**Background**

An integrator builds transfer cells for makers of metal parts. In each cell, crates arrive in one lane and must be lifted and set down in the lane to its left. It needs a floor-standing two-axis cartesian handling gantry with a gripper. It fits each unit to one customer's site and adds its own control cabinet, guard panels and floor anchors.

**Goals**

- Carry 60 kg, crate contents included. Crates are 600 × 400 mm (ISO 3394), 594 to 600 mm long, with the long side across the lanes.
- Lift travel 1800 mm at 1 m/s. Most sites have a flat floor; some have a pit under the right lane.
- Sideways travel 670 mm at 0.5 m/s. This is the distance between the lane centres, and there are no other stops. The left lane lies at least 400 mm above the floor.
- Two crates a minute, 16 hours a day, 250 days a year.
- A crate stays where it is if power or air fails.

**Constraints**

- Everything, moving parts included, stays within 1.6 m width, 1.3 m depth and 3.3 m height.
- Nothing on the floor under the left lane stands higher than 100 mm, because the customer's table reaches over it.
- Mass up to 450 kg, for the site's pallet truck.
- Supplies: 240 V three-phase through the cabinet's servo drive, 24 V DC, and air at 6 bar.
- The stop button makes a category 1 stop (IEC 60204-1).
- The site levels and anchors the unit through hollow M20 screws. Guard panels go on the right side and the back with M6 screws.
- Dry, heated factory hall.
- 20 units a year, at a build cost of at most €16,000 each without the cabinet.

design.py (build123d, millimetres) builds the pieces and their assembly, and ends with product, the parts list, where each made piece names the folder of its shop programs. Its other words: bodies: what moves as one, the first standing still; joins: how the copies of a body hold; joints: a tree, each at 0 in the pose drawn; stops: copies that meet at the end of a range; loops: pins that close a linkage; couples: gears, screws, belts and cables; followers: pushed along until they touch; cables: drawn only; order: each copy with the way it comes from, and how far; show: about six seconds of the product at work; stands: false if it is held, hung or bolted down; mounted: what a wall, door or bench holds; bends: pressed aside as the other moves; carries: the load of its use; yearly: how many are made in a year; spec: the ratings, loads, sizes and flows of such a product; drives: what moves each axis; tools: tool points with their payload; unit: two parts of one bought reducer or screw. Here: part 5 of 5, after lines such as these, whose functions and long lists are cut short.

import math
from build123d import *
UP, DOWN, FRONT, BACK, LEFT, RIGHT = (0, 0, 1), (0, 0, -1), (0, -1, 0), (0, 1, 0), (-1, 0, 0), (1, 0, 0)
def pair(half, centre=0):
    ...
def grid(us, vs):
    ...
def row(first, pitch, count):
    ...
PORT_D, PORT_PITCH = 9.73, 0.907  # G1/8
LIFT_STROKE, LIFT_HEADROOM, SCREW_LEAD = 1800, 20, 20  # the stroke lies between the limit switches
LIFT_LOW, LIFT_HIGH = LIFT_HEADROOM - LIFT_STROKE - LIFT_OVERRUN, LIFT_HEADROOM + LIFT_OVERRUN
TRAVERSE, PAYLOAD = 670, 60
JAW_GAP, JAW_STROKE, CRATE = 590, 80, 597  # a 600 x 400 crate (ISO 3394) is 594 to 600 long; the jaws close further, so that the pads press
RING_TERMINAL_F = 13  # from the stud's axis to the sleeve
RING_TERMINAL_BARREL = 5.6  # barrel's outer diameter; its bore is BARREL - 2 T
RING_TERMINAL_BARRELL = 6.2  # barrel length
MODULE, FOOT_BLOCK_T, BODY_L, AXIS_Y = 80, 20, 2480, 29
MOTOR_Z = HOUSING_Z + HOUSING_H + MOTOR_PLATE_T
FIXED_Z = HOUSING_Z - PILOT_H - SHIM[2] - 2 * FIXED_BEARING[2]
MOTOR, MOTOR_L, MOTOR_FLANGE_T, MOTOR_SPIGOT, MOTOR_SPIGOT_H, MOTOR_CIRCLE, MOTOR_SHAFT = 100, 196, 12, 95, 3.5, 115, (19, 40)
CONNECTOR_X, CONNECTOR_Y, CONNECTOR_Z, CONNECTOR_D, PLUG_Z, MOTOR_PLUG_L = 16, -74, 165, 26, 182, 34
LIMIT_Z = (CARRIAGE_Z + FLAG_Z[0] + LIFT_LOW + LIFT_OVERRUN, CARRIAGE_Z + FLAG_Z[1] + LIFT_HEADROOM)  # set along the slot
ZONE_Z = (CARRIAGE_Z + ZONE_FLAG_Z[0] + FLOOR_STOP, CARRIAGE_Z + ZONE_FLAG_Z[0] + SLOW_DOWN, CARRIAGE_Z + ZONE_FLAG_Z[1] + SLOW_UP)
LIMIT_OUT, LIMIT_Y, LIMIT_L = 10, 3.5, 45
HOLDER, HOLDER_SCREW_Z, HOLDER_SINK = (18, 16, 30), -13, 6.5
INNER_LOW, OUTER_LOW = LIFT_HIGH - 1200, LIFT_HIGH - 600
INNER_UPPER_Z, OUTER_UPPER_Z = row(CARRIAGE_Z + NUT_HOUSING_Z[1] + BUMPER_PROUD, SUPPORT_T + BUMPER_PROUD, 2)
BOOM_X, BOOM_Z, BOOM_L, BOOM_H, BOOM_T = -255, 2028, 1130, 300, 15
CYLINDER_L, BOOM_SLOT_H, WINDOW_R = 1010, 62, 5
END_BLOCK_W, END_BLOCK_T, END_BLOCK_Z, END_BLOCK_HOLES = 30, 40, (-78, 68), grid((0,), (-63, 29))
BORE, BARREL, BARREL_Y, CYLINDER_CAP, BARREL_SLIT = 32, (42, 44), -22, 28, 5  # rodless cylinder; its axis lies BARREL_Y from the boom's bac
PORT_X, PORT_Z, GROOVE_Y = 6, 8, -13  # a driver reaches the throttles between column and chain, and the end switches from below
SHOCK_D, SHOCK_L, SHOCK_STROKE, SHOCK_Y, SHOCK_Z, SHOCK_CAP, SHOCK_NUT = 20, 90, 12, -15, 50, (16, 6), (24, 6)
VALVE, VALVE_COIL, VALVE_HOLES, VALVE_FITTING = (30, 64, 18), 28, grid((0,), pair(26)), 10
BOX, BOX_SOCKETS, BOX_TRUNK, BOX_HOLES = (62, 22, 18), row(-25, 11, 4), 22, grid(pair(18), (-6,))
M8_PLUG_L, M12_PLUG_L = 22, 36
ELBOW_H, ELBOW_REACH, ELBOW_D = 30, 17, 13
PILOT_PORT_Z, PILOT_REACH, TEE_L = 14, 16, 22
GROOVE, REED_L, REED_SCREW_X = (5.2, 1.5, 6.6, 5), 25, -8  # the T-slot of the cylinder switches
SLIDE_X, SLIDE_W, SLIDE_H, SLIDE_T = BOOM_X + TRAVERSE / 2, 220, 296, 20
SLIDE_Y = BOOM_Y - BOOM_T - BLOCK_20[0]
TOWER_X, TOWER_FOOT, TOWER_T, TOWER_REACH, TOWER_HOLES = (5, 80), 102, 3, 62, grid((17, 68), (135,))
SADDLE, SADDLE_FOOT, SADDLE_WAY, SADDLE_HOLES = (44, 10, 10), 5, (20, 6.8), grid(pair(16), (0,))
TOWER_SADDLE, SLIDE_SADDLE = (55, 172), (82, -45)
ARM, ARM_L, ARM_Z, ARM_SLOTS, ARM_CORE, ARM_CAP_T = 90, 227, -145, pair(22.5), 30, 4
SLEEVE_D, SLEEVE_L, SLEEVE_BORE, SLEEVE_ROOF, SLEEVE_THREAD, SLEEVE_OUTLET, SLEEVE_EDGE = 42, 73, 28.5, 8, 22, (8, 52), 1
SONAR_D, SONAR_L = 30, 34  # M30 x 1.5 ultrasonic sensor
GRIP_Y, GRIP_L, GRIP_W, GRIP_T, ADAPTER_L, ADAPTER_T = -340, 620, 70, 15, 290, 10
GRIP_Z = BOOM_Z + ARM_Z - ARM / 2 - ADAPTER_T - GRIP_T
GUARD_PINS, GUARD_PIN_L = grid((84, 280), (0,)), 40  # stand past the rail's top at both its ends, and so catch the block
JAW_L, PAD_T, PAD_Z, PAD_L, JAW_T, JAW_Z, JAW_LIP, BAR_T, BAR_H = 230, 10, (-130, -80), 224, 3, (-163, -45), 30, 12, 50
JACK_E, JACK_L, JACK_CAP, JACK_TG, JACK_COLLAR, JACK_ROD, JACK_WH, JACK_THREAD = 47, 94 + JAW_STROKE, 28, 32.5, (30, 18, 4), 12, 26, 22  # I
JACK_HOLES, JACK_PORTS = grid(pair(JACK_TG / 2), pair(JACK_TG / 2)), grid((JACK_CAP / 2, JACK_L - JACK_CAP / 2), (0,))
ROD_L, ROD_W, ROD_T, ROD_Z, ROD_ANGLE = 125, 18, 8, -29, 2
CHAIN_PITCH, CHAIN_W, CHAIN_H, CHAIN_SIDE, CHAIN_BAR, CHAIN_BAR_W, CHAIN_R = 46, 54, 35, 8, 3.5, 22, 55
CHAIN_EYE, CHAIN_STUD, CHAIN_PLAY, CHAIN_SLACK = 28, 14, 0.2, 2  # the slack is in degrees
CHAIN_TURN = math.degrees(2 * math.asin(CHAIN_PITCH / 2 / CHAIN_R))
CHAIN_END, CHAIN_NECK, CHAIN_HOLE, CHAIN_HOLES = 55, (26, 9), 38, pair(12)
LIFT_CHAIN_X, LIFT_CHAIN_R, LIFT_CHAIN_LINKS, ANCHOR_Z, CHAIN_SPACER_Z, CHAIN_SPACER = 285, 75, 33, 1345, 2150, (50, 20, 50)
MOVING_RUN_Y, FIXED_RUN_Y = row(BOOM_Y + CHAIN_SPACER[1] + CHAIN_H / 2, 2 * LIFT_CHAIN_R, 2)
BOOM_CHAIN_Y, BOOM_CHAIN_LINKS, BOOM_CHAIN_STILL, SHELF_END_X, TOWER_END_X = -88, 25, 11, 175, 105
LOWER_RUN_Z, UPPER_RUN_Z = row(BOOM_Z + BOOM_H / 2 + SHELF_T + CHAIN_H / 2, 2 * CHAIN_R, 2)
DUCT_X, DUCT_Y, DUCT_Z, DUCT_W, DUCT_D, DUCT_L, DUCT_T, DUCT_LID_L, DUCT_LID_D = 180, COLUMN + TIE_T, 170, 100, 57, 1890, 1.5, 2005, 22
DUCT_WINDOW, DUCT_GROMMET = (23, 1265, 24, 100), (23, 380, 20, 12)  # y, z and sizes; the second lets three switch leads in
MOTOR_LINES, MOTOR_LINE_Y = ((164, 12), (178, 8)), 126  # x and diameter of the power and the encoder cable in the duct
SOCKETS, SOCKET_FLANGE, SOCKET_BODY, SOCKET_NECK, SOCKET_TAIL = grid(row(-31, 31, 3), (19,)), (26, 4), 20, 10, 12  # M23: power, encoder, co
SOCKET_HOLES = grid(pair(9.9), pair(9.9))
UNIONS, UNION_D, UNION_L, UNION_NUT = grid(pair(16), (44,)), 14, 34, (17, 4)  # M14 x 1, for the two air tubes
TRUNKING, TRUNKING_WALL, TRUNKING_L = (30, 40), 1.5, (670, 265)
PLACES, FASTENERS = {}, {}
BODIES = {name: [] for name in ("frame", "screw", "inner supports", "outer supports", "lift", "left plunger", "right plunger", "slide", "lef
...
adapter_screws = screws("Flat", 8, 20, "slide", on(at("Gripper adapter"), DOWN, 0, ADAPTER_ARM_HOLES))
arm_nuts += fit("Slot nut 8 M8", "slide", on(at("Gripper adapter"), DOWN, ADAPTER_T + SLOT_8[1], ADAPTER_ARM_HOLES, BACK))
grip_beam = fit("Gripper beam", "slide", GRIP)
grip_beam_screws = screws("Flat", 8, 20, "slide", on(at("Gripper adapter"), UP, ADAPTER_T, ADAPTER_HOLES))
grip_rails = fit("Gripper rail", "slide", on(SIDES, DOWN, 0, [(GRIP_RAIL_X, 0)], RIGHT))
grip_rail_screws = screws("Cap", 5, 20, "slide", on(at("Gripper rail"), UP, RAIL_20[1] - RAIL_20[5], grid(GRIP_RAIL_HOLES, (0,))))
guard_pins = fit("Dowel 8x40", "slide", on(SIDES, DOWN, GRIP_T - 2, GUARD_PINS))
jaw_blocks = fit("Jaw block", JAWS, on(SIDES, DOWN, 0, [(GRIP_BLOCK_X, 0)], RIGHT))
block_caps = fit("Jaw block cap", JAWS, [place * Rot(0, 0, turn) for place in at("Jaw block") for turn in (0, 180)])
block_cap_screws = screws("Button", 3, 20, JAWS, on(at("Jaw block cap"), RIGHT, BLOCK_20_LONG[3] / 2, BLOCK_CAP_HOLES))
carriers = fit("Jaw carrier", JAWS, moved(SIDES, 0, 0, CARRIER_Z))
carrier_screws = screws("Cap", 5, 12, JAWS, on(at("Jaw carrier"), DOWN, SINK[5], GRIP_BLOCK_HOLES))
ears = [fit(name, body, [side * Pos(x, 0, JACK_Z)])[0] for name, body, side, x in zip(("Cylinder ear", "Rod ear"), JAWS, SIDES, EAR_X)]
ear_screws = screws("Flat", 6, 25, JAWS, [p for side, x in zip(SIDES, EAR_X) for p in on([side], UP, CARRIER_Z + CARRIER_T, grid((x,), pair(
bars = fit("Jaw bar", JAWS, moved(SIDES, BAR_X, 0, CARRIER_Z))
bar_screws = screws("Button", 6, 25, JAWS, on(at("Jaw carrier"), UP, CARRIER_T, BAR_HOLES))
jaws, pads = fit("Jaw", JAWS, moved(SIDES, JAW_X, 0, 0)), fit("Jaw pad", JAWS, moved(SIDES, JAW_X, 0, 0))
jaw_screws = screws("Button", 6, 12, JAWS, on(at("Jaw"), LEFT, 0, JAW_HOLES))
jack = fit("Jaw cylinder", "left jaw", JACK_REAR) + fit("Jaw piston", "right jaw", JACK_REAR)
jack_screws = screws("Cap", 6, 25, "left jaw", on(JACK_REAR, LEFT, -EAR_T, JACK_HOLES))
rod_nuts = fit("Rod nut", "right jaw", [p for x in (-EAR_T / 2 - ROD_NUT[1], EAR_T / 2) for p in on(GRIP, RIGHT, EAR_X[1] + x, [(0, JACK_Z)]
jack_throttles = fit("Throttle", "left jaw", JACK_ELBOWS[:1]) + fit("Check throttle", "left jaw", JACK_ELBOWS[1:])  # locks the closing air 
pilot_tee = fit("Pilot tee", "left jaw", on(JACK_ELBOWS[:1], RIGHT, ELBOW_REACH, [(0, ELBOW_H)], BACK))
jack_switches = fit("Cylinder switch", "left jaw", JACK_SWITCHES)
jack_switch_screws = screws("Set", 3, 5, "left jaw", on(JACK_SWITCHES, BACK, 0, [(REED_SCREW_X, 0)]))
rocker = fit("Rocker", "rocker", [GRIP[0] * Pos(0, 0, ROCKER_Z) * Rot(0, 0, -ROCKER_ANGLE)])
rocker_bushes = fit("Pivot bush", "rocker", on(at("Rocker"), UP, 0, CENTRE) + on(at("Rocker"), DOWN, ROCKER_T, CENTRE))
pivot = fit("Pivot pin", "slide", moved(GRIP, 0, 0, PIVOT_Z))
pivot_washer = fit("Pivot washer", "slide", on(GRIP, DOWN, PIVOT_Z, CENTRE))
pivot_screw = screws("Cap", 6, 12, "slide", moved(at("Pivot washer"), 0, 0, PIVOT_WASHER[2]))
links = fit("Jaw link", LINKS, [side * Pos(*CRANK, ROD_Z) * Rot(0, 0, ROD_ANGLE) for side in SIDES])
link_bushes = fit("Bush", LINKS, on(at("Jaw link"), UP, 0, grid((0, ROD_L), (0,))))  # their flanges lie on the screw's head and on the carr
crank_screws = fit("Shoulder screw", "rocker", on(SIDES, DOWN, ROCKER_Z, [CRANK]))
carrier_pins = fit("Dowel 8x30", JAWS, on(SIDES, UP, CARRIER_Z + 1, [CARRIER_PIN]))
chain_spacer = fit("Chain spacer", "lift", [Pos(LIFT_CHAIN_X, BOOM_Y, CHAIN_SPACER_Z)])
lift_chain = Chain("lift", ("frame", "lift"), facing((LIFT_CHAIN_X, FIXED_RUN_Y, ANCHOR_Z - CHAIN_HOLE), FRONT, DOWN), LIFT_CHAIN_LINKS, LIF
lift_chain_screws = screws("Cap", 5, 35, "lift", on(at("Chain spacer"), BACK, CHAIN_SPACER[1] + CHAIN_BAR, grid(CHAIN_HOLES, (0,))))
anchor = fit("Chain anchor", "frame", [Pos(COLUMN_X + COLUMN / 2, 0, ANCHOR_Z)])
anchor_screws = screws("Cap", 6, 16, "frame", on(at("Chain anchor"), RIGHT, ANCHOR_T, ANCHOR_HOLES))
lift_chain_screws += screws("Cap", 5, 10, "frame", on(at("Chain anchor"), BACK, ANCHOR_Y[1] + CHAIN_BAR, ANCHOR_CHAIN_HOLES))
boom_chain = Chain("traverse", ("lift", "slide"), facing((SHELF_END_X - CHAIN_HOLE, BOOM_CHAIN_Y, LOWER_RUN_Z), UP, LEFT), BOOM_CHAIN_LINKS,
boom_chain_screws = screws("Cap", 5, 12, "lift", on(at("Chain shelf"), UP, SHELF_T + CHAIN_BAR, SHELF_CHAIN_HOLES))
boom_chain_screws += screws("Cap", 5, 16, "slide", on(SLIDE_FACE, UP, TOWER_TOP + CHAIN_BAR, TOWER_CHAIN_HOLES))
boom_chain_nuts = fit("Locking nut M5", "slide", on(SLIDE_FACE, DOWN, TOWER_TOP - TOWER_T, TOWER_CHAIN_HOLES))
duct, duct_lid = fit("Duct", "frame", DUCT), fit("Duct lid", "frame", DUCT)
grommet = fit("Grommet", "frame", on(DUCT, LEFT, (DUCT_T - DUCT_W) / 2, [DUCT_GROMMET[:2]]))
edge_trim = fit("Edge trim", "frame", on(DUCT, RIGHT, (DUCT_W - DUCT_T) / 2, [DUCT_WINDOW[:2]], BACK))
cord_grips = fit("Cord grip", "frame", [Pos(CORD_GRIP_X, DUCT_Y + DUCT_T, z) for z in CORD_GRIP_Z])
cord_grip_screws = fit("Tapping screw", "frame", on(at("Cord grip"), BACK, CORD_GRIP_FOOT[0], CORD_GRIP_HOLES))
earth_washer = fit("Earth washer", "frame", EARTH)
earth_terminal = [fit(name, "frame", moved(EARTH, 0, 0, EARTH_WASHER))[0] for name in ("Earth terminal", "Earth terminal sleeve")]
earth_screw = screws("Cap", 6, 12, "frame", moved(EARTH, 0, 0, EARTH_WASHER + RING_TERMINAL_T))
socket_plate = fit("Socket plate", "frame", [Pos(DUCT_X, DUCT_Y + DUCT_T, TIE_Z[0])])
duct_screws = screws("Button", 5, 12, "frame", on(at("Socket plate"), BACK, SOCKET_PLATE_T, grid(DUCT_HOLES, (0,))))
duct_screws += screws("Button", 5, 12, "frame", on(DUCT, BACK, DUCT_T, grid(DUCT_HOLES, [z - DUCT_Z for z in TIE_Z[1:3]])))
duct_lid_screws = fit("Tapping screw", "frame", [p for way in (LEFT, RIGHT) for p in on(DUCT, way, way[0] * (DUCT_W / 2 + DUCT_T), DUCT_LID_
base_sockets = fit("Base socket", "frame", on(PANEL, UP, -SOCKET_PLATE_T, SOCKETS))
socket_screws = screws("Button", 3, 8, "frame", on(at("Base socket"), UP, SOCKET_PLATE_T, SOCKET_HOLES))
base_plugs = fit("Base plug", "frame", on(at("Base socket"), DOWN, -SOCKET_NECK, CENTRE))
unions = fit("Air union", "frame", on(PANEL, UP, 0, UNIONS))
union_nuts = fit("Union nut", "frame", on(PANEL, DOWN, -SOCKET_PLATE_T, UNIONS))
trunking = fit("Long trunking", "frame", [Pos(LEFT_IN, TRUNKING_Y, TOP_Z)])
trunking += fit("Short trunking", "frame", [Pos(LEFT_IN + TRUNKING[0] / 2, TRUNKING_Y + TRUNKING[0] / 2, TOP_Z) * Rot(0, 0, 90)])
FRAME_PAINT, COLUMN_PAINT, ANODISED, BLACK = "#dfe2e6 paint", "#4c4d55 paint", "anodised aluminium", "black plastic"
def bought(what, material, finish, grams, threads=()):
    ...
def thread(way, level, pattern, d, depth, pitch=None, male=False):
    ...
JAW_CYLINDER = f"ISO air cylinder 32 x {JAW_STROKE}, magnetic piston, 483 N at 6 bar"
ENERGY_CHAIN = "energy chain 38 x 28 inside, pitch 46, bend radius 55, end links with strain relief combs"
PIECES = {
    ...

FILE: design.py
    "Jaw cylinder": bought(JAW_CYLINDER, "aluminium", ANODISED, 545, thread(LEFT, 0, JACK_HOLES, 6, 16) + thread(RIGHT, JACK_L, JACK_HOLES, 6, 16) + thread(BACK, JACK_E / 2, JACK_PORTS, PORT_D, 8, PORT_PITCH)),
    "Jaw piston": bought(JAW_CYLINDER, "chromed steel C45", "chrome", 184, thread(RIGHT, JACK_L + JACK_WH + JACK_THREAD, CENTRE, 10, JACK_THREAD, 1.25, male=True)),
    "Traverse valve": bought("in-line 5/3 air valve, 18 mm, both outlets under pressure in the middle, two coils 24 V 1 W, 6 mm push-in ports", "aluminium", "#c9ccd0 paint", 190),
    "Gripper valve": bought("in-line 5/2 air valve, 18 mm, detented, inlet check valve, two coils 24 V 1 W, 6 mm push-in ports", "aluminium", "#c9ccd0 paint", 180),
    "Throttle": bought("one-way flow control elbow G1/8 for 6 mm tube", "brass", "nickel", 22, thread(DOWN, -6, CENTRE, PORT_D, 6, PORT_PITCH, male=True)),
    "Check throttle": bought("piloted check valve with one-way flow control, G1/8 for 6 mm tube, 4 mm pilot", "brass", "nickel", 34, thread(DOWN, -6, CENTRE, PORT_D, 6, PORT_PITCH, male=True)),
    "Pilot tee": bought("push-in tee, 6 mm stem and tube, 4 mm branch", "PBT", BLACK, 6),
    "Cylinder switch": bought("magnetic cylinder switch 24 V, PNP, for T-slot", "PA6", BLACK, 4, thread(BACK, 0, [(REED_SCREW_X, 0)], 3, GROOVE[3] - 0.2)),
    "Sensor box": bought("distributor box, four 4-pole M8 ports and a 12-pole M12 trunk socket, 24 V 1.5 A", "PBT", "#c9ccd0 plastic", 50,
                         thread(BACK, BOX[1] / 2, grid(BOX_SOCKETS, (BOX[2] / 2,)), 8, 7, 1) + thread(BACK, BOX[1] / 2, [(BOX_TRUNK, BOX[2] / 2)], 12, 9, 1)),
    "Sensor plug": bought("circular plug M8, 4-pole, keyed, 3 A", "TPU", "dark grey plastic", 4, thread(DOWN, -6, CENTRE, 8, 6, 1, male=True)),
    "Trunk plug": bought("circular plug M12, 12-pole, keyed, 1.5 A", "TPU", "dark grey plastic", 12, thread(DOWN, -8, CENTRE, 12, 8, 1, male=True)),
    "Part sensor": bought("ultrasonic sensor M30 x 1.5, 24 V, PNP", "PBT", BLACK, 45, thread(DOWN, 0, CENTRE, SONAR_D, 18, 1.5, male=True)),
    "Bush": bought("self-lubricating plastic flanged bush 8 x 10 x 9.5, bore E10 when pressed in", "filled PA6 with solid lubricant", "dark grey plastic", 0.5),
    "Pivot bush": bought("self-lubricating plastic flanged bush 12 x 14 x 9, bore E10 when pressed in", "filled PA6 with solid lubricant", "dark grey plastic", 0.8),
    "Pivot pin": bought("hardened dowel pin ISO 8735 12 x 35, tapped M6", "bearing steel", "ground steel", 28, thread(DOWN, 0, CENTRE, 6, 12)),
    "Pivot washer": bought("large washer ISO7093 M6, 18 x 1.6", "steel", "zinc steel", 3),
    "Shoulder screw": bought("shoulder screw 8 x 10, M6, ISO 7379, 12.9", "steel", "blackened steel", 11, thread(DOWN, -11, CENTRE, 6, 11, male=True)),
    **{name: bought(ENERGY_CHAIN, "PA6", BLACK, 34) for name in ("Chain end link", "Outer chain link", "Inner chain link")},
    "Grommet": bought("open rubber grommet for a 20 hole in 1.5 sheet, bore 12", "rubber EPDM", "black rubber", 2),
    "Edge trim": bought("edge protection profile for 1.5 sheet, 230 long", "rubber EPDM", "black rubber", 5),
    "Base socket": bought("flange socket M23, keyed, power 8-pole 30 A, encoder 12-pole or control 19-pole", "zinc", "nickel", 55,
                          thread(UP, 0, SOCKET_HOLES, 3, SOCKET_FLANGE[1]) + thread(DOWN, -SOCKET_NECK - 8, CENTRE, 23, 8, 1, male=True)),
    "Air union": bought("push-in bulkhead union M14 x 1 for 6 mm tube", "brass", "nickel", 26, thread(DOWN, 4 - UNION_L / 2, CENTRE, UNION_D, UNION_L / 2 - 4, 1, male=True)),
    "Union nut": bought("panel nut M14 x 1, 17 across flats", "brass", "nickel", 3, thread(UP, UNION_NUT[1], CENTRE, UNION_D, UNION_NUT[1], 1)),
    "Long trunking": bought(f"self-adhesive cable trunking 30 x 40, {TRUNKING_L[0]} long", "PVC", "#9a9ea3 plastic", 185),
    "Short trunking": bought(f"self-adhesive cable trunking 30 x 40, {TRUNKING_L[1]} long", "PVC", "#9a9ea3 plastic", 73),
}
for name, threads in {
    "End block": thread(RIGHT, END_BLOCK_W / 2, [(SHOCK_Y, SHOCK_Z)], SHOCK_D, END_BLOCK_W, 1.5),
    "Switch holder": thread(FRONT, -HOLDER[1] / 2, [(-LIMIT_OUT, 0)], 8, HOLDER[1], 1),
    "Sensor sleeve": thread(DOWN, 0, CENTRE, SONAR_D, SLEEVE_THREAD, 1.5),
}.items():
    PIECES[name]["threads"] = threads


def joined(how, firsts, seconds):
    return [[first, seconds[k * len(seconds) // len(firsts)], how] for k, first in enumerate(firsts)]


JOINS = [
    *[[member, other, "weld"] for member, others in WELDS.items() for other in others],
    *joined("press", tube_plugs, list(TUBE_ENDS)), *joined("press", arm_cap, arm),
    *joined("press", fixed_inner + float_inner, ball_screw), *joined("snap", circlip, ball_screw),
    *joined("clamp", screw_hub + motor_hub, ball_screw + ["Motor rotor-1"]),
    *joined("glue", pads, jaws), *joined("glue", trunking, [top_beam, left_top]),
    *joined("press", foot_dowels + head_dowels, module_body), *joined("press", boom_dowels, boom_plate),
    *joined("press", flange_dowels, slide_plate), *joined("press", adapter_dowels, arm), *joined("press", driver_pin, pin_plate), *joined("press", guard_pins + pivot, grip_beam),
    *joined("press", rocker_bushes, rocker), *joined("press", link_bushes, links), *joined("press", carrier_pins, carriers), *joined("press", pilot_tee, jack_throttles),
]

def place_of(copy):
    name, number = copy.rsplit("-", 1)
    return PLACES[name][int(number) - 1]


def spot(copy, *point):
    return tuple((place_of(copy) * Pos(*point)).position)


def put(names, way, travel):
    return [{"put": names, "from": way, "travel": travel}]


def axial(names, travel=None, sense=1):
    """Copies that come in along their own axes; a screw needs its length."""
    ways = {}
    for copy in names:
        way = tuple(sense * round(v) for v in place_of(copy).z_axis.direction)
        ways.setdefault((way, travel or FASTENERS[copy.rsplit("-", 1)[0]][2] + 10), []).append(copy)
    return [step for (way, far), group in ways.items() for step in put(group, way, far)]


def built(name, way, travel, *steps):
    """A group that is built aside and then put in."""
    return [{"group": name, "steps": [step for some in steps for step in some]}, *put([f"@{name}"], way, travel)]


def first(names):
    return [{"put": names}]


def half(names, side):
    return names[side * len(names) // 2:(side + 1) * len(names) // 2]


def jaw_group(side, *cylinder):
    way = (LEFT, RIGHT)[side]
    return built(
        JAWS[side], way, 460, first([carriers[side]]), put([ears[side]], DOWN, 20), axial(half(ear_screws, side)), put([bars[side]], DOWN, 20), axial(half(bar_screws, side)),
        put([jaws[side]], DOWN, 60), axial(half(jaw_screws, side)), put([pads[side]], (RIGHT, LEFT)[side], 30),
        built(JAWS[side] + " block", UP, 20, first([jaw_blocks[side], *half(block_caps, side)]), axial(half(block_cap_screws, side))), axial(half(carrier_screws, side)), *cylinder)


ORDER = [
    *[step for member in WELDS for step in put([member], UP, 200)], *axial(tube_plugs, 20),
    *put(trunking[:1], BACK, 40), *put(trunking[1:], RIGHT, 40),
    *put(columns, FRONT, 110), *axial(lug_screws), *put(ties, BACK, 20), *axial(tie_screws),
    *put(lift_rails, FRONT, 30), *axial(lift_rail_screws), *put(lift_blocks, UP, 460), *put(spacers, FRONT, 20), *axial(spacer_screws),
    *built(
        "module", FRONT, 110, first(module_body), axial(foot_dowels + head_dowels, 15), put(module_nuts + holder_nuts, DOWN, BODY_L), put(inner_rail, FRONT, 90), axial(inner_rail_screws),
        built("buffer block", DOWN, 400, first(buffer_block), axial(lower_buffers, 15)), put(steady, DOWN, 400), axial(side_screws),
        built(
            "carriage", UP, BODY_L + 50, first(nut_housing), put(inner_blocks, BACK, 20), axial(inner_block_screws), put(ball_screw + ball_nut, DOWN, 500), axial(ball_nut_screws),
            built("inner upper support", UP, 230, first([inner_upper]), axial(inner_upper_bumpers, 20)), built("outer upper support", UP, 210, first([outer_upper]), axial(outer_upper_bumpers, 20)),
            built("inner lower support", DOWN, 1580, first([inner_lower]), axial(inner_lower_bumpers, 20)), built("outer lower support", DOWN, 960, first([outer_lower]), axial(outer_lower_bumpers, 20)),
            put(inner_link, RIGHT, 20), put(outer_link, LEFT, 20), axial(link_screws)),
        put(float_inner + float_outer, DOWN, 20), put(circlip, DOWN, 10),
        built("bearing block", UP, 150, first(bearing_block), axial(upper_buffers, 15)), axial(bearing_block_screws, 110),
        put([fixed_inner[0], fixed_outer[0]], UP, 55), put([fixed_inner[1], fixed_outer[1]], UP, 45), put(shim, UP, 30), put(lock_nut, UP, 30),
        put(foot_block, DOWN, 25), axial(foot_screws),  # only now, so that an anvil backs the screw's tail while the fixed bearings are pressed on
        put(coupling_housing, UP, 30), put(screw_hub, UP, 55), put(spider, UP, 35), put(motor_plate, UP, 10), axial(housing_screws, 100),
        put(table, FRONT, 20), axial(table_screws), put(strip, FRONT, 30), put(strip_clamps, FRONT, 20), axial(clamp_screws),
        built("lid", FRONT, 30, first(lid), put(deflectors, BACK, 20), axial(deflector_screws)), axial(lid_screws), axial(nipples, 12),
        put(holders[:2], LEFT, 20), put(holders[2:], RIGHT, 20), axial(holder_screws), axial(limit_switches, 40), axial(limit_nuts, 12), put(flag, LEFT, 20), put(zone_flag, RIGHT, 20), axial(flag_screws)),
    *axial(module_screws),
    *built("motor", UP, 70, first(motor), put(motor_hub, DOWN, 25)), *axial(motor_screws, MOTOR_L + 20), *axial(motor_plugs, 15),
    *built(
        "lift plate", FRONT, 50, first(lift_plate), put(driver_spacer, BACK, 10), put(driver, BACK, 10), axial(driver_foot_screws),
        axial(boom_valve + boom_box, 20), axial(boom_valve_screws + boom_box_screws), axial(boom_box_plugs, 12)),
    *axial(lift_plate_screws), *axial(driver_screws),
    *built(
        "boom", FRONT, 60, first(boom_plate), axial(boom_dowels, 20), put(boom_rails, FRONT, 20), axial(boom_rail_screws), put(slide_blocks, RIGHT, 340),
        built("rodless", FRONT, 30, first(rodless), axial(rodless_screws)), axial(boom_throttles, 15),
        put(end_blocks, FRONT, 50), axial(end_block_screws + cap_screws),
        put([shocks[0], plungers[0]], LEFT, 110), put([shocks[1], plungers[1]], RIGHT, 110), axial(shock_nuts, 80),
        built("slide plate", FRONT, 50, first(slide_plate), put(strikers, BACK, 10), axial(striker_screws), axial(flange_dowels, 25)), axial(slide_screws),
        built("pin plate", FRONT, 25, first(pin_plate), axial(driver_pin, 15)), axial(pin_plate_screws), put(shelf, UP, 20), axial(shelf_screws)),
    *axial(boom_bolts),
    *[{"put": [switch], "path": [(BOOM_X + cap - spot(switch, 0, 0, 0)[0], 0, 0), (0, 0, -7), (0, -30, 0)]} for switch, cap in zip(boom_switches, pair((CYLINDER_L - CYLINDER_CAP - 1) / 2))],
    *axial(boom_switch_screws),
    *built(
        "arm", FRONT, 30, first(arm), put(arm_nuts, FRONT, ARM_L), put(arm_flange, BACK, 10), axial(arm_screws), put(arm_cap, FRONT, 15),
        axial(adapter_dowels, 15), put(adapter, DOWN, 15), axial(adapter_screws), axial(arm_valve, 10), axial(arm_valve_screws)),
    *axial(flange_screws),
    *built(
        "sensor", UP, 30, first(bracket), put(post, DOWN, 10), axial(post_screw), put(sleeve, DOWN, 10), axial(sleeve_screw, SLEEVE_L + 20), put(part_sensor, DOWN, 40)),
    *axial(bracket_screws),
    *built(
        "gripper", DOWN, 30, first(grip_beam), put(pivot, DOWN, 20), put(grip_rails, DOWN, 20), axial(grip_rail_screws),
        built("rocker", DOWN, 25, first(rocker), axial(rocker_bushes, 15, -1)), axial(pivot_washer, 10), axial(pivot_screw),
        *[built(LINKS[side], DOWN, 20, first([links[side]]), put(half(link_bushes, side), DOWN, 15)) for side in (0, 1)], axial(crank_screws, 30),
        jaw_group(0, built("jaw cylinder", RIGHT, 10, first(jack), put(jack_switches, LEFT, JACK_L), axial(jack_switch_screws), axial(jack_throttles, 15), axial(pilot_tee, 15), axial(rod_nuts[:1], 30)), axial(jack_screws)),
        jaw_group(1), axial(rod_nuts[1:], 15), put(carrier_pins, DOWN, 35), put(guard_pins, UP, GUARD_PIN_L + 5)),
    *axial(grip_beam_screws),
    *axial(slide_box, 20), *axial(slide_box_screws), *axial(slide_box_plugs, 12),
    *built("duct", BACK, 20, first(duct), axial(grommet + edge_trim, 10), put(cord_grips, BACK, 60), axial(cord_grip_screws, 15)),
    *built("connectors", BACK, 70, first(socket_plate), put(base_sockets, DOWN, 20), axial(socket_screws), axial(unions, 25), axial(union_nuts, 20)), *axial(duct_screws), *axial(base_plugs, 20),
    *put(duct_lid, BACK, 30), *axial(duct_lid_screws, 15), *axial(earth_washer, 10), *axial(earth_terminal, 10), *axial(earth_screw),
    *put(anchor, RIGHT, 10), *axial(anchor_screws), *put(chain_spacer, RIGHT, 60), *put(lift_chain.copies, RIGHT, 80), *axial(lift_chain_screws),
    *put(boom_chain.copies, UP, 20), *built("tower", FRONT, 70, first(tower), put(saddles[:1], FRONT, 15), axial(saddle_screws[:2]), axial(saddle_nuts, 12)),
    *axial(tower_screws + boom_chain_screws), *axial(boom_chain_nuts, 12), *put(saddles[1:], FRONT, 15), *axial(saddle_screws[2:]),
]


def point_of(body, point, way):
    return [body, [round(v, 1) for v in point], [round(v, 3) for v in way]]


def cable(d, finish, *legs):
    """legs: a body, then the corners of the way on it. Corners are rounded; a fourth figure is the radius."""
    corners = [(body, Vector(point[:3]), point[3] if len(point) > 3 else 3.2 * d) for body, *points in legs for point in points]
    ways = [(b[1] - a[1]).normalized() for a, b in zip(corners, corners[1:])]
    through = [(corners[0][0], corners[0][1], ways[0])]
    for (body, corner, radius), before, after in zip(corners[1:-1], ways, ways[1:]):
        back = radius * math.tan(math.radians(before.get_angle(after)) / 2)
        through += [(body, corner - before * back, before), (body, corner + after * back, after)]
    through.append((corners[-1][0], corners[-1][1], ways[-1]))
    kept = [point for point, last in zip(through, [None, *through]) if last is None or (point[1] - last[1]).length > 0.5]
    return {"d": d, "finish": finish, "through": [point_of(*point) for point in kept]}


ORANGE, GREEN, GREEN_YELLOW, BLUE, GREY, DARK = "#e8833a plastic", "#6f9a4a plastic", "#b4b83c plastic", "#3f7fc4 plastic", "#8d9096 plastic", "black rubber"
(POWER, POWER_D), (FEEDBACK, FEEDBACK_D) = (((x, MOTOR_LINE_Y), d) for x, d in MOTOR_LINES)
POWER_START, FEEDBACK_START, CONTROL = (spot(socket, 0, 0, SOCKET_TAIL) for socket in base_sockets)
BASE_PLUGS = [spot(plug, 0, 0, MOTOR_PLUG_L) for plug in base_plugs]
AIR_INLETS, AIR_STARTS = ([spot(union, 0, 0, z) for union in unions] for z in pair(UNION_L / 2))
PLUG_TOP, GROMMET_Y, GROMMET_Z = MOTOR_Z + PLUG_Z + MOTOR_PLUG_L, DUCT_Y + DUCT_GROMMET[0], DUCT_Z + DUCT_GROMMET[1]
BOOM_PLUGS, SLIDE_PLUGS = ([spot(plug, 0, 0, M8_PLUG_L) for plug in plugs[:-1]] + [spot(plugs[-1], 0, 0, M12_PLUG_L)] for plugs in (boom_box_plugs, slide_box_plugs))
LANE = 9  # the lines lie side by side in the chains


def into(end, way, run):
    """The last straight of a lead, which leaves its plug along way."""
    return [tuple(Vector(end) + Vector(way) * run), end]


def to_motor(side, radius):
    x, y = pair(CONNECTOR_X)[side], AXIS_Y + CONNECTOR_Y
    return [(x, 97, 2800, 150), (x, 97, PLUG_TOP + radius, radius), (x, y, PLUG_TOP + radius, radius), (x, y, PLUG_TOP)]


def control(dx, dy):
    """A place on the back of the control socket."""
    return (CONTROL[0] + dx, CONTROL[1] + dy, CONTROL[2])


def in_chain(chain, side):
    """Through the middle of each link."""
    places = [(chain.ends[0], chain.root * Pos(-CHAIN_HOLE, side, 0)), *zip(chain.bodies, moved(chain.places, CHAIN_PITCH / 2, side, 0)), (chain.ends[1], chain.tip * Pos(-CHAIN_HOLE, side, 0) * Rot(0, 180, 0))]
    return [point_of(body, place.position, place.x_axis.direction) for body, place in places]


def to_lift(d, finish, start, lane, *corners):
    """From the duct's foot up the duct, out of its window and round the hanging chain."""
    duct_x, top, side = 218 - 9.5 * lane, 1425 + 15 * lane, LANE * (lane - 1.5)
    x = LIFT_CHAIN_X + side
    line = cable(d, finish, ("frame", start, (*start[:2], 400), (duct_x, start[1], 500), (duct_x, FIXED_RUN_Y, 620), (duct_x, FIXED_RUN_Y, top), (x, FIXED_RUN_Y, top), (x, FIXED_RUN_Y, ANCHOR_Z + 25)))
    line["through"] += in_chain(lift_chain, side) + cable(d, finish, ("lift", (x, MOVING_RUN_Y, CHAIN_SPACER_Z + 15), (x, MOVING_RUN_Y, LOWER_RUN_Z - 10 * (lane == 0)), *corners))["through"]
    return line


def to_slide(d, finish, start, lane, *corners):
    """On from the hanging chain, round the boom's chain and down the tower through both saddles."""
    side = LANE * (lane - 2.5)
    y, tower_x, saddle_x, face = BOOM_CHAIN_Y - side, SLIDE_X + TOWER_SADDLE[0] + side, SLIDE_X + SLIDE_SADDLE[0] + side, SLIDE_Y - SLIDE_T - SADDLE_WAY[1] / 2
    line = to_lift(d, finish, start, lane, (LIFT_CHAIN_X + LANE * (lane - 1.5), y, LOWER_RUN_Z), (SHELF_END_X + 25, y, LOWER_RUN_Z))
    line["through"] += in_chain(boom_chain, side) + cable(d, finish, (
        "slide", (TOWER_END_X + 25, y, UPPER_RUN_Z), (180 + side, y, UPPER_RUN_Z), (180 + side, -140, 2290), (tower_x, face - TOWER_T, 2225), (tower_x, face - TOWER_T, 2130), (saddle_x, face, 2020), *corners))["through"]
    return line


def switch_lead(k, *corners):
    """From a limit or zone switch into the duct, down its left side and along its floor to the control socket."""
    z = 470 - 6 * k
    return cable(4, DARK, ("frame", spot(limit_switches[k], 0, 0, LIMIT_L), *corners, (corners[-1][0], 110, z), (CONTROL[0] - 3, 110, z), *into(control(-3, 3.4 * (2 - k)), UP, 30)))


def through_grommet(dy, dz):
    return [(x, GROMMET_Y + dy, GROMMET_Z + dz) for x in (60, 146 + dz)]


def tail(d, finish, start, lane, bend, end):
    x, y, low = 66 + 8 * lane, 128 + 7 * lane, 110 - 8 * lane
    return cable(d, finish, ("frame", start, (*start[:2], low, 3.2 * max(d, 9)), (x, y, low, 3.2 * max(d, 9)), (x, y, bend + 10, 45), (x, 55, bend), end))


def air(start, end, *corners):
    return cable(6, BLUE, ("slide", start, *corners[:-1]), ("left jaw", corners[-1], end))


# Supply rails, from the machine's cabinet through three M23 sockets and two air unions in the duct's foot:
#   240 V three-phase from the servo drive behind a 16 A breaker, 8 A rated, 29.4 A peak: motor and its earth, by the 8-pole socket and the orange cable (4 x 2.5 + 2 x 1 mm2)
#   24 V DC 0.8 A from the drive's brake output: holding brake, by the orange cable's second pair
#   10 V DC 0.1 A from the drive's encoder port: encoder, by the 12-pole socket and the green cable
#   24 V DC 1 A from the controller, fused 1.5 A, by the 19-pole socket (24 V, 0 V and 14 signals): two limit switches to the drive and three zone switches to the safety relay (black leads);
#     the boom's box (first grey 12-core cable, 6 used) with the traverse valve and two end switches; the slide's box (second, 7 used) with the gripper valve, two jaw switches and the part sensor
#   protective earth, 6 mm2, past the sockets: the frame, by the green and yellow lead
#   air 6 bar: one blue tube to each valve
# The cabinet's stop button makes a stop of category 1 (IEC 60204-1): the drive ramps the lift to rest, then sets the brake and takes its torque off; the brake only holds, and the drive tests it each shift.
#   The traverse valve centres and keeps both sides filled, so that no stroke starts unthrottled; the gripper valve keeps its place, and the check valve keeps the jaws shut without air.
# Above the top zone switch and below the middle one the lift is held to 200 mm/s. Below the middle one the traverse is locked, and the lift goes on only with the slide on its right end switch, clear of the outrigger.
#   The lowest zone switch stops the jaws above the floor; it is bridged only where the unit stands at a pit or on plinths.
CABLES = [
    cable(POWER_D, ORANGE, ("frame", POWER_START, (*POWER_START[:2], 400), (*POWER, 500), (*POWER, 2125), (262, 126, 2125), (262, 50, 2190), (262, 50, 2380), (62, 45, 2410), (92, 35, 2600, 120), (50, 97, 2700, 60), *to_motor(1, 38))),

    cable(FEEDBACK_D, GREEN, ("frame", FEEDBACK_START, (*FEEDBACK_START[:2], 400), (*FEEDBACK, 500), (*FEEDBACK, 2095), (280, 126, 2095), (280, 68, 2170), (280, 68, 2362), (56, 70, 2390), (70, 95, 2600, 120), (10, 115, 2715, 60), *to_motor(0, 28))),
    switch_lead(0, (-50, GROMMET_Y + 3, LIMIT_Z[0], 40), (-50, GROMMET_Y + 3, GROMMET_Z, 40), *through_grommet(3, 0)),
    switch_lead(1, (-50, 76, LIMIT_Z[1]), (-70, 76, 2110), (-70, 116, 2110), (151, 116, 2110), (151, 112, 600)),
    switch_lead(2, (50, 70, ZONE_Z[0]), (50, 70, 400), (46, GROMMET_Y - 1.5, 430), (46, GROMMET_Y - 1.5, GROMMET_Z + 2.6), *through_grommet(-1.5, 2.6)),
    switch_lead(3, (50, 100, ZONE_Z[1]), *through_grommet(-1.5, -2.6)),
    switch_lead(4, (50, 76, ZONE_Z[2]), (50, 76, 2100), (50, 110, 2100), (137, 110, 2100), (137, 110, 600)),
    to_lift(7, GREY, control(4, -4), 0, (230, -46, 2197), (105, -46, 2197), (78, -26, 2197), (28, -16, 2100), *into(BOOM_PLUGS[3], LEFT, 25)),
    to_lift(6, BLUE, AIR_STARTS[1], 1, (215, -50, 2207), (125, -35, 2207), (130, 12, 2090), *into(spot(boom_valve[0], 0, 0, VALVE[2] + VALVE_FITTING), BACK, 23)),
    to_slide(7, GREY, control(4, 4), 2, (157.5, -128.5, 1945), (135, -175, 1945), (75, -165, 1990), *into(SLIDE_PLUGS[4], UP, 45)),
    to_slide(6, BLUE, AIR_STARTS[0], 3, (166.5, -128.5, 1900), (150, -170, 1775), *into(spot(arm_valve[0], 0, 0, VALVE[2] + VALVE_FITTING), DOWN, 35)),
    *[cable(6, BLUE, ("lift", spot(boom_valve[0], VALVE[0] / 2 + VALVE_FITTING, y, VALVE[2] / 2), spot(elbow, ELBOW_REACH, 0, ELBOW_H))) for y, elbow in zip((PORT_Z, -PORT_Z), boom_throttles)],
    cable(4, DARK, ("lift", spot(boom_valve[0], 0, -VALVE[1] / 2 - VALVE_COIL, VALVE[2] / 2), (135, -27, 2112), (53, -27, 2112), *into(BOOM_PLUGS[0], LEFT, 14))),
    *[cable(3, DARK, ("lift", spot(switch, REED_L / 2, -2.5, 0), spot(switch, 22, -2.5, 0), spot(switch, 34, 4.5, 0), (x - 10, y, 2001.5), (x, -48, 2001.5), (x, -48, plug[2]), (x + 4, -31.5, plug[2]), (40, -31.5, plug[2]), *into(plug, LEFT, 14)))
      for switch, plug, x, y in zip(boom_switches, BOOM_PLUGS[1:3], (12, 17), (-66, -80))],
    air(spot(arm_valve[0], VALVE[0] / 2 + VALVE_FITTING, PORT_Z, VALVE[2] / 2), spot(pilot_tee[0], 0, 0, TEE_L), (120, -232, 1829, 25), (120, -293, 1823, 25), (11, -286.5, 1823, 30)),  # its loop keeps a radius of 20 with the jaws open
    air(spot(arm_valve[0], VALVE[0] / 2 + VALVE_FITTING, -PORT_Z, VALVE[2] / 2), spot(jack_throttles[1], ELBOW_REACH, 0, ELBOW_H), (200, -213, 1829), (205, -270, 1815), (157, -286.5, 1805)),
    cable(4, BLUE, ("left jaw", *into(spot(pilot_tee[0], PILOT_REACH, 0, 6), RIGHT, 25)[::-1], *into(spot(jack_throttles[1], 0, -PILOT_REACH, PILOT_PORT_Z), LEFT, 25))),
    cable(4, DARK, ("slide", spot(arm_valve[0], 0, -VALVE[1] / 2 - VALVE_COIL, VALVE[2] / 2), (57.5, -140, 1829), (16, -155, 1829), (12, -165, 1958), *into(SLIDE_PLUGS[3], UP, 22))),
    *[cable(3, DARK, ("left jaw", spot(switch, REED_L / 2, -2.5, 0), spot(switch, 22, -2.5, 0), spot(switch, 22, 17, 0), spot(switch, 22, 17, sense * 70)), ("slide", (plug[0], -215, 1770, 40), (plug[0], -160, 1955), *into(plug, UP, 19)))
      for switch, sense, plug in zip(jack_switches, (1, -1), SLIDE_PLUGS[1:3])],
    cable(4, DARK, ("slide", spot(part_sensor[0], 0, 0, SONAR_L), spot(sleeve[0], 0, 0, SLEEVE_OUTLET[1]), spot(sleeve[0], 0, 38, SLEEVE_OUTLET[1]), (100, -490, 1960, 30), (137, -380, 1935, 60), (130, -210, 1940, 30), (-22, -175, 1975), *into(SLIDE_PLUGS[0], UP, 35))),
    tail(POWER_D, ORANGE, BASE_PLUGS[0], 0, 435, (108, 4, 395)), tail(FEEDBACK_D, GREEN, BASE_PLUGS[1], 1, 410, (92, 2, 360)), tail(10, DARK, BASE_PLUGS[2], 5, 385, (124, 26, 190)),
    tail(6, BLUE, AIR_INLETS[0], 2, 450, (114, 4, 480)), tail(6, BLUE, AIR_INLETS[1], 3, 410, (136, 26, 365)),
    cable(4, GREEN_YELLOW, ("frame", spot(earth_terminal[0], RING_TERMINAL_F + RING_TERMINAL_BARRELL - 1, 0, RING_TERMINAL_BARREL / 2), spot(earth_terminal[0], 106, 0, RING_TERMINAL_BARREL / 2),
                            (98, 174, 125), (98, 156, 440, 45), (98, 55, 430), (112, 4, 440))),
]


def chain_joints(chain):
    """Each link bends one way only, as far as its stops let it."""
    axis, angles, before = tuple(-chain.root.y_axis.direction), chain.angles(0), [chain.ends[0], *chain.bodies]
    return [{"name": chain.bodies[k], "type": "hinge", "on": before[k], "moves": chain.bodies[k], "at": tuple(chain.places[k].position), "axis": axis,
             "range": [-angles[k] - CHAIN_SLACK * (k > chain.still), CHAIN_TURN + CHAIN_SLACK - angles[k]], "limp": True} for k in range(chain.still, chain.count)]


def chain_loop(chain):
    return {"between": [chain.bodies[-1], chain.ends[1]], "at": tuple(chain.tip.position), "axis": tuple(-chain.root.y_axis.direction)}


def stroke(chain, start, end, seconds):
    count, drawn, steps = math.ceil(abs(end - start) / 2 / CHAIN_PITCH), chain.angles(0), []
    length = (end - start) / count
    for travel in row(start + length, length, count):
        angles, headings = chain.angles(travel), chain.headings(travel - length / 2)
        free = [next(k for k, heading in enumerate(headings) if heading > limit) for limit in (45, 120)]
        hinges = {chain.bodies[k]: round(angles[k] - drawn[k], 3) for k in range(chain.still, chain.count) if k not in free}
        steps.append({"move": {chain.axis: round(travel, 3), **hinges}, "seconds": seconds / count, "steady": True})
    return steps


def grip(gap):
    return [{"move": {"grip": gap - JAW_GAP}, "seconds": 0.5}]


product = {
    "name": "Two-axis handling gantry",
    "yearly": 20,
    "pieces": PIECES,
    "bodies": BODIES,
    "joins": JOINS,
    "joints": [
        {"name": "lift", "type": "slide", "on": "frame", "moves": "lift", "at": (0, AXIS_Y, NUT_Z), "axis": UP, "range": [LIFT_LOW, LIFT_HIGH]},  # the zone switches guard the outrigger and the floor
        {"name": "screw", "type": "hinge", "on": "frame", "moves": "screw", "at": (0, AXIS_Y, FIXED_Z), "axis": UP},
        {"name": "inner supports", "type": "slide", "on": "frame", "moves": "inner supports", "at": (0, AXIS_Y, INNER_UPPER_Z), "axis": UP, "range": [INNER_LOW, LIFT_HIGH]},
        {"name": "outer supports", "type": "slide", "on": "frame", "moves": "outer supports", "at": (0, AXIS_Y, OUTER_UPPER_Z), "axis": UP, "range": [OUTER_LOW, LIFT_HIGH]},
        {"name": "traverse", "type": "slide", "on": "lift", "moves": "slide", "at": (SLIDE_X, BOOM_FACE, BOOM_Z), "axis": RIGHT, "range": [-TRAVERSE, 0]},
        {"name": "left absorber", "type": "slide", "on": "lift", "moves": "left plunger", "at": spot(shocks[0], 0, 0, 0), "axis": RIGHT, "range": [-SHOCK_STROKE, 0]},
        {"name": "right absorber", "type": "slide", "on": "lift", "moves": "right plunger", "at": spot(shocks[1], 0, 0, 0), "axis": LEFT, "range": [0, SHOCK_STROKE]},
        {"name": "centring", "type": "slide", "on": "slide", "moves": "left jaw", "at": spot(jaw_blocks[0], 0, 0, 0), "axis": LEFT, "range": [0, JAW_STROKE / 2]},
        {"name": "grip", "type": "slide", "on": "left jaw", "moves": "right jaw", "at": spot(jack[0], JACK_L, 0, 0), "axis": RIGHT, "range": [0, JAW_STROKE]},
        {"name": "rocker", "type": "hinge", "on": "slide", "moves": "rocker", "at": spot(rocker[0], 0, 0, 0), "axis": UP},
        *[{"name": link, "type": "hinge", "on": "rocker", "moves": link, "at": spot(copy, 0, 0, 0), "axis": UP} for link, copy in zip(LINKS, links)],
        *chain_joints(lift_chain), *chain_joints(boom_chain),
    ],
    "loops": [{"between": [link, jaw], "at": spot(copy, ROD_L, 0, 0), "axis": UP} for link, jaw, copy in zip(LINKS, JAWS, links)] + [chain_loop(lift_chain), chain_loop(boom_chain)],
    "couples": [
        {"follows": "screw", "drive": "lift", "ratio": -360 / SCREW_LEAD, "between": ball_screw + ball_nut, "unit": True},
    ],
    "followers": [
        {"joint": "inner supports", "between": [inner_upper_bumpers[0], nut_housing[0]], "toward": -1},
        {"joint": "outer supports", "between": [outer_upper_bumpers[0], inner_upper, inner_upper_bumpers[0]], "toward": -1},
        {"joint": "left absorber", "between": [plungers[0], strikers[0]], "toward": 1},
        {"joint": "right absorber", "between": [plungers[1], strikers[1]], "toward": 1},
    ],
    "stops": [
        {"joint": "lift", "at": LIFT_HIGH, "between": [nut_housing[0], inner_upper_bumpers[0]]},
        {"joint": "lift", "at": LIFT_LOW, "between": [ball_nut[0], inner_lower]},
        {"joint": "inner supports", "at": LIFT_HIGH, "between": [inner_upper, outer_upper_bumpers[0]]},
        {"joint": "inner supports", "at": INNER_LOW, "between": [inner_lower_bumpers[0], outer_lower]},
        {"joint": "outer supports", "at": LIFT_HIGH, "between": [outer_upper, upper_buffers[0]]},
        {"joint": "outer supports", "at": OUTER_LOW, "between": [outer_lower_bumpers[0], lower_buffers[0]]},
        {"joint": "traverse", "at": -TRAVERSE, "between": [strikers[0], shocks[0]]},
        {"joint": "traverse", "at": 0, "between": [strikers[1], shocks[1]]},
        {"joint": "grip", "at": 0, "between": jack[::-1]},
        {"joint": "grip", "at": JAW_STROKE, "between": jack[::-1]},
    ],
    "drives": [
        {"joint": "lift", "by": ["Motor stator-1", "Motor rotor-1"], "rated": 1470, "peak": 1700, "speed": 1000, "brake": True},  # 5.2 N m; the drive caps the current at the module's thrust limit
        {"joint": "traverse", "by": rodless[:2], "rated": 483, "peak": 483, "speed": 500},
        {"joint": "grip", "by": jack, "rated": 415, "peak": 483, "speed": 100},
    ],
    "tools": [{"on": grip_beam[0], "at": (SLIDE_X, GRIP_Y, GRIP_Z + JAW_Z[0]), "payload_kg": PAYLOAD}],  # it rests on the jaws' lips, and the pads clamp it
    "carries": [{"on": jaws, "newtons": round(9.81 * PAYLOAD)}],
    "bends": [[strip[0], other] for other in table + table_screws + deflectors + deflector_screws],
    "cables": CABLES,
    "order": ORDER,
    "show": [
        *grip(JAW_GAP + JAW_STROKE), *stroke(lift_chain, 0, -950, 1.1), *grip(CRATE), *stroke(lift_chain, -950, 0, 1.1),
        *stroke(boom_chain, 0, -TRAVERSE, 1.35), *grip(JAW_GAP + JAW_STROKE), *stroke(boom_chain, -TRAVERSE, 0, 1.35), *grip(JAW_GAP),
    ],
    "stands": False,
    "mounted": [toe_foot, rear_foot, right_foot],  # each is anchored to the site's floor through its M20 hole
    "spec": {"size": [1280, 1150, 2950], "grams": 380000, "volts": 240, "watts": 1912,
             "flows": [{"of": "air", "bar": 6, "in": spot(union, 0, 0, 3 - UNION_L / 2), "out": spot(union, 0, 0, UNION_L / 2 - 3), "bore": 3.5} for union in unions]},
}
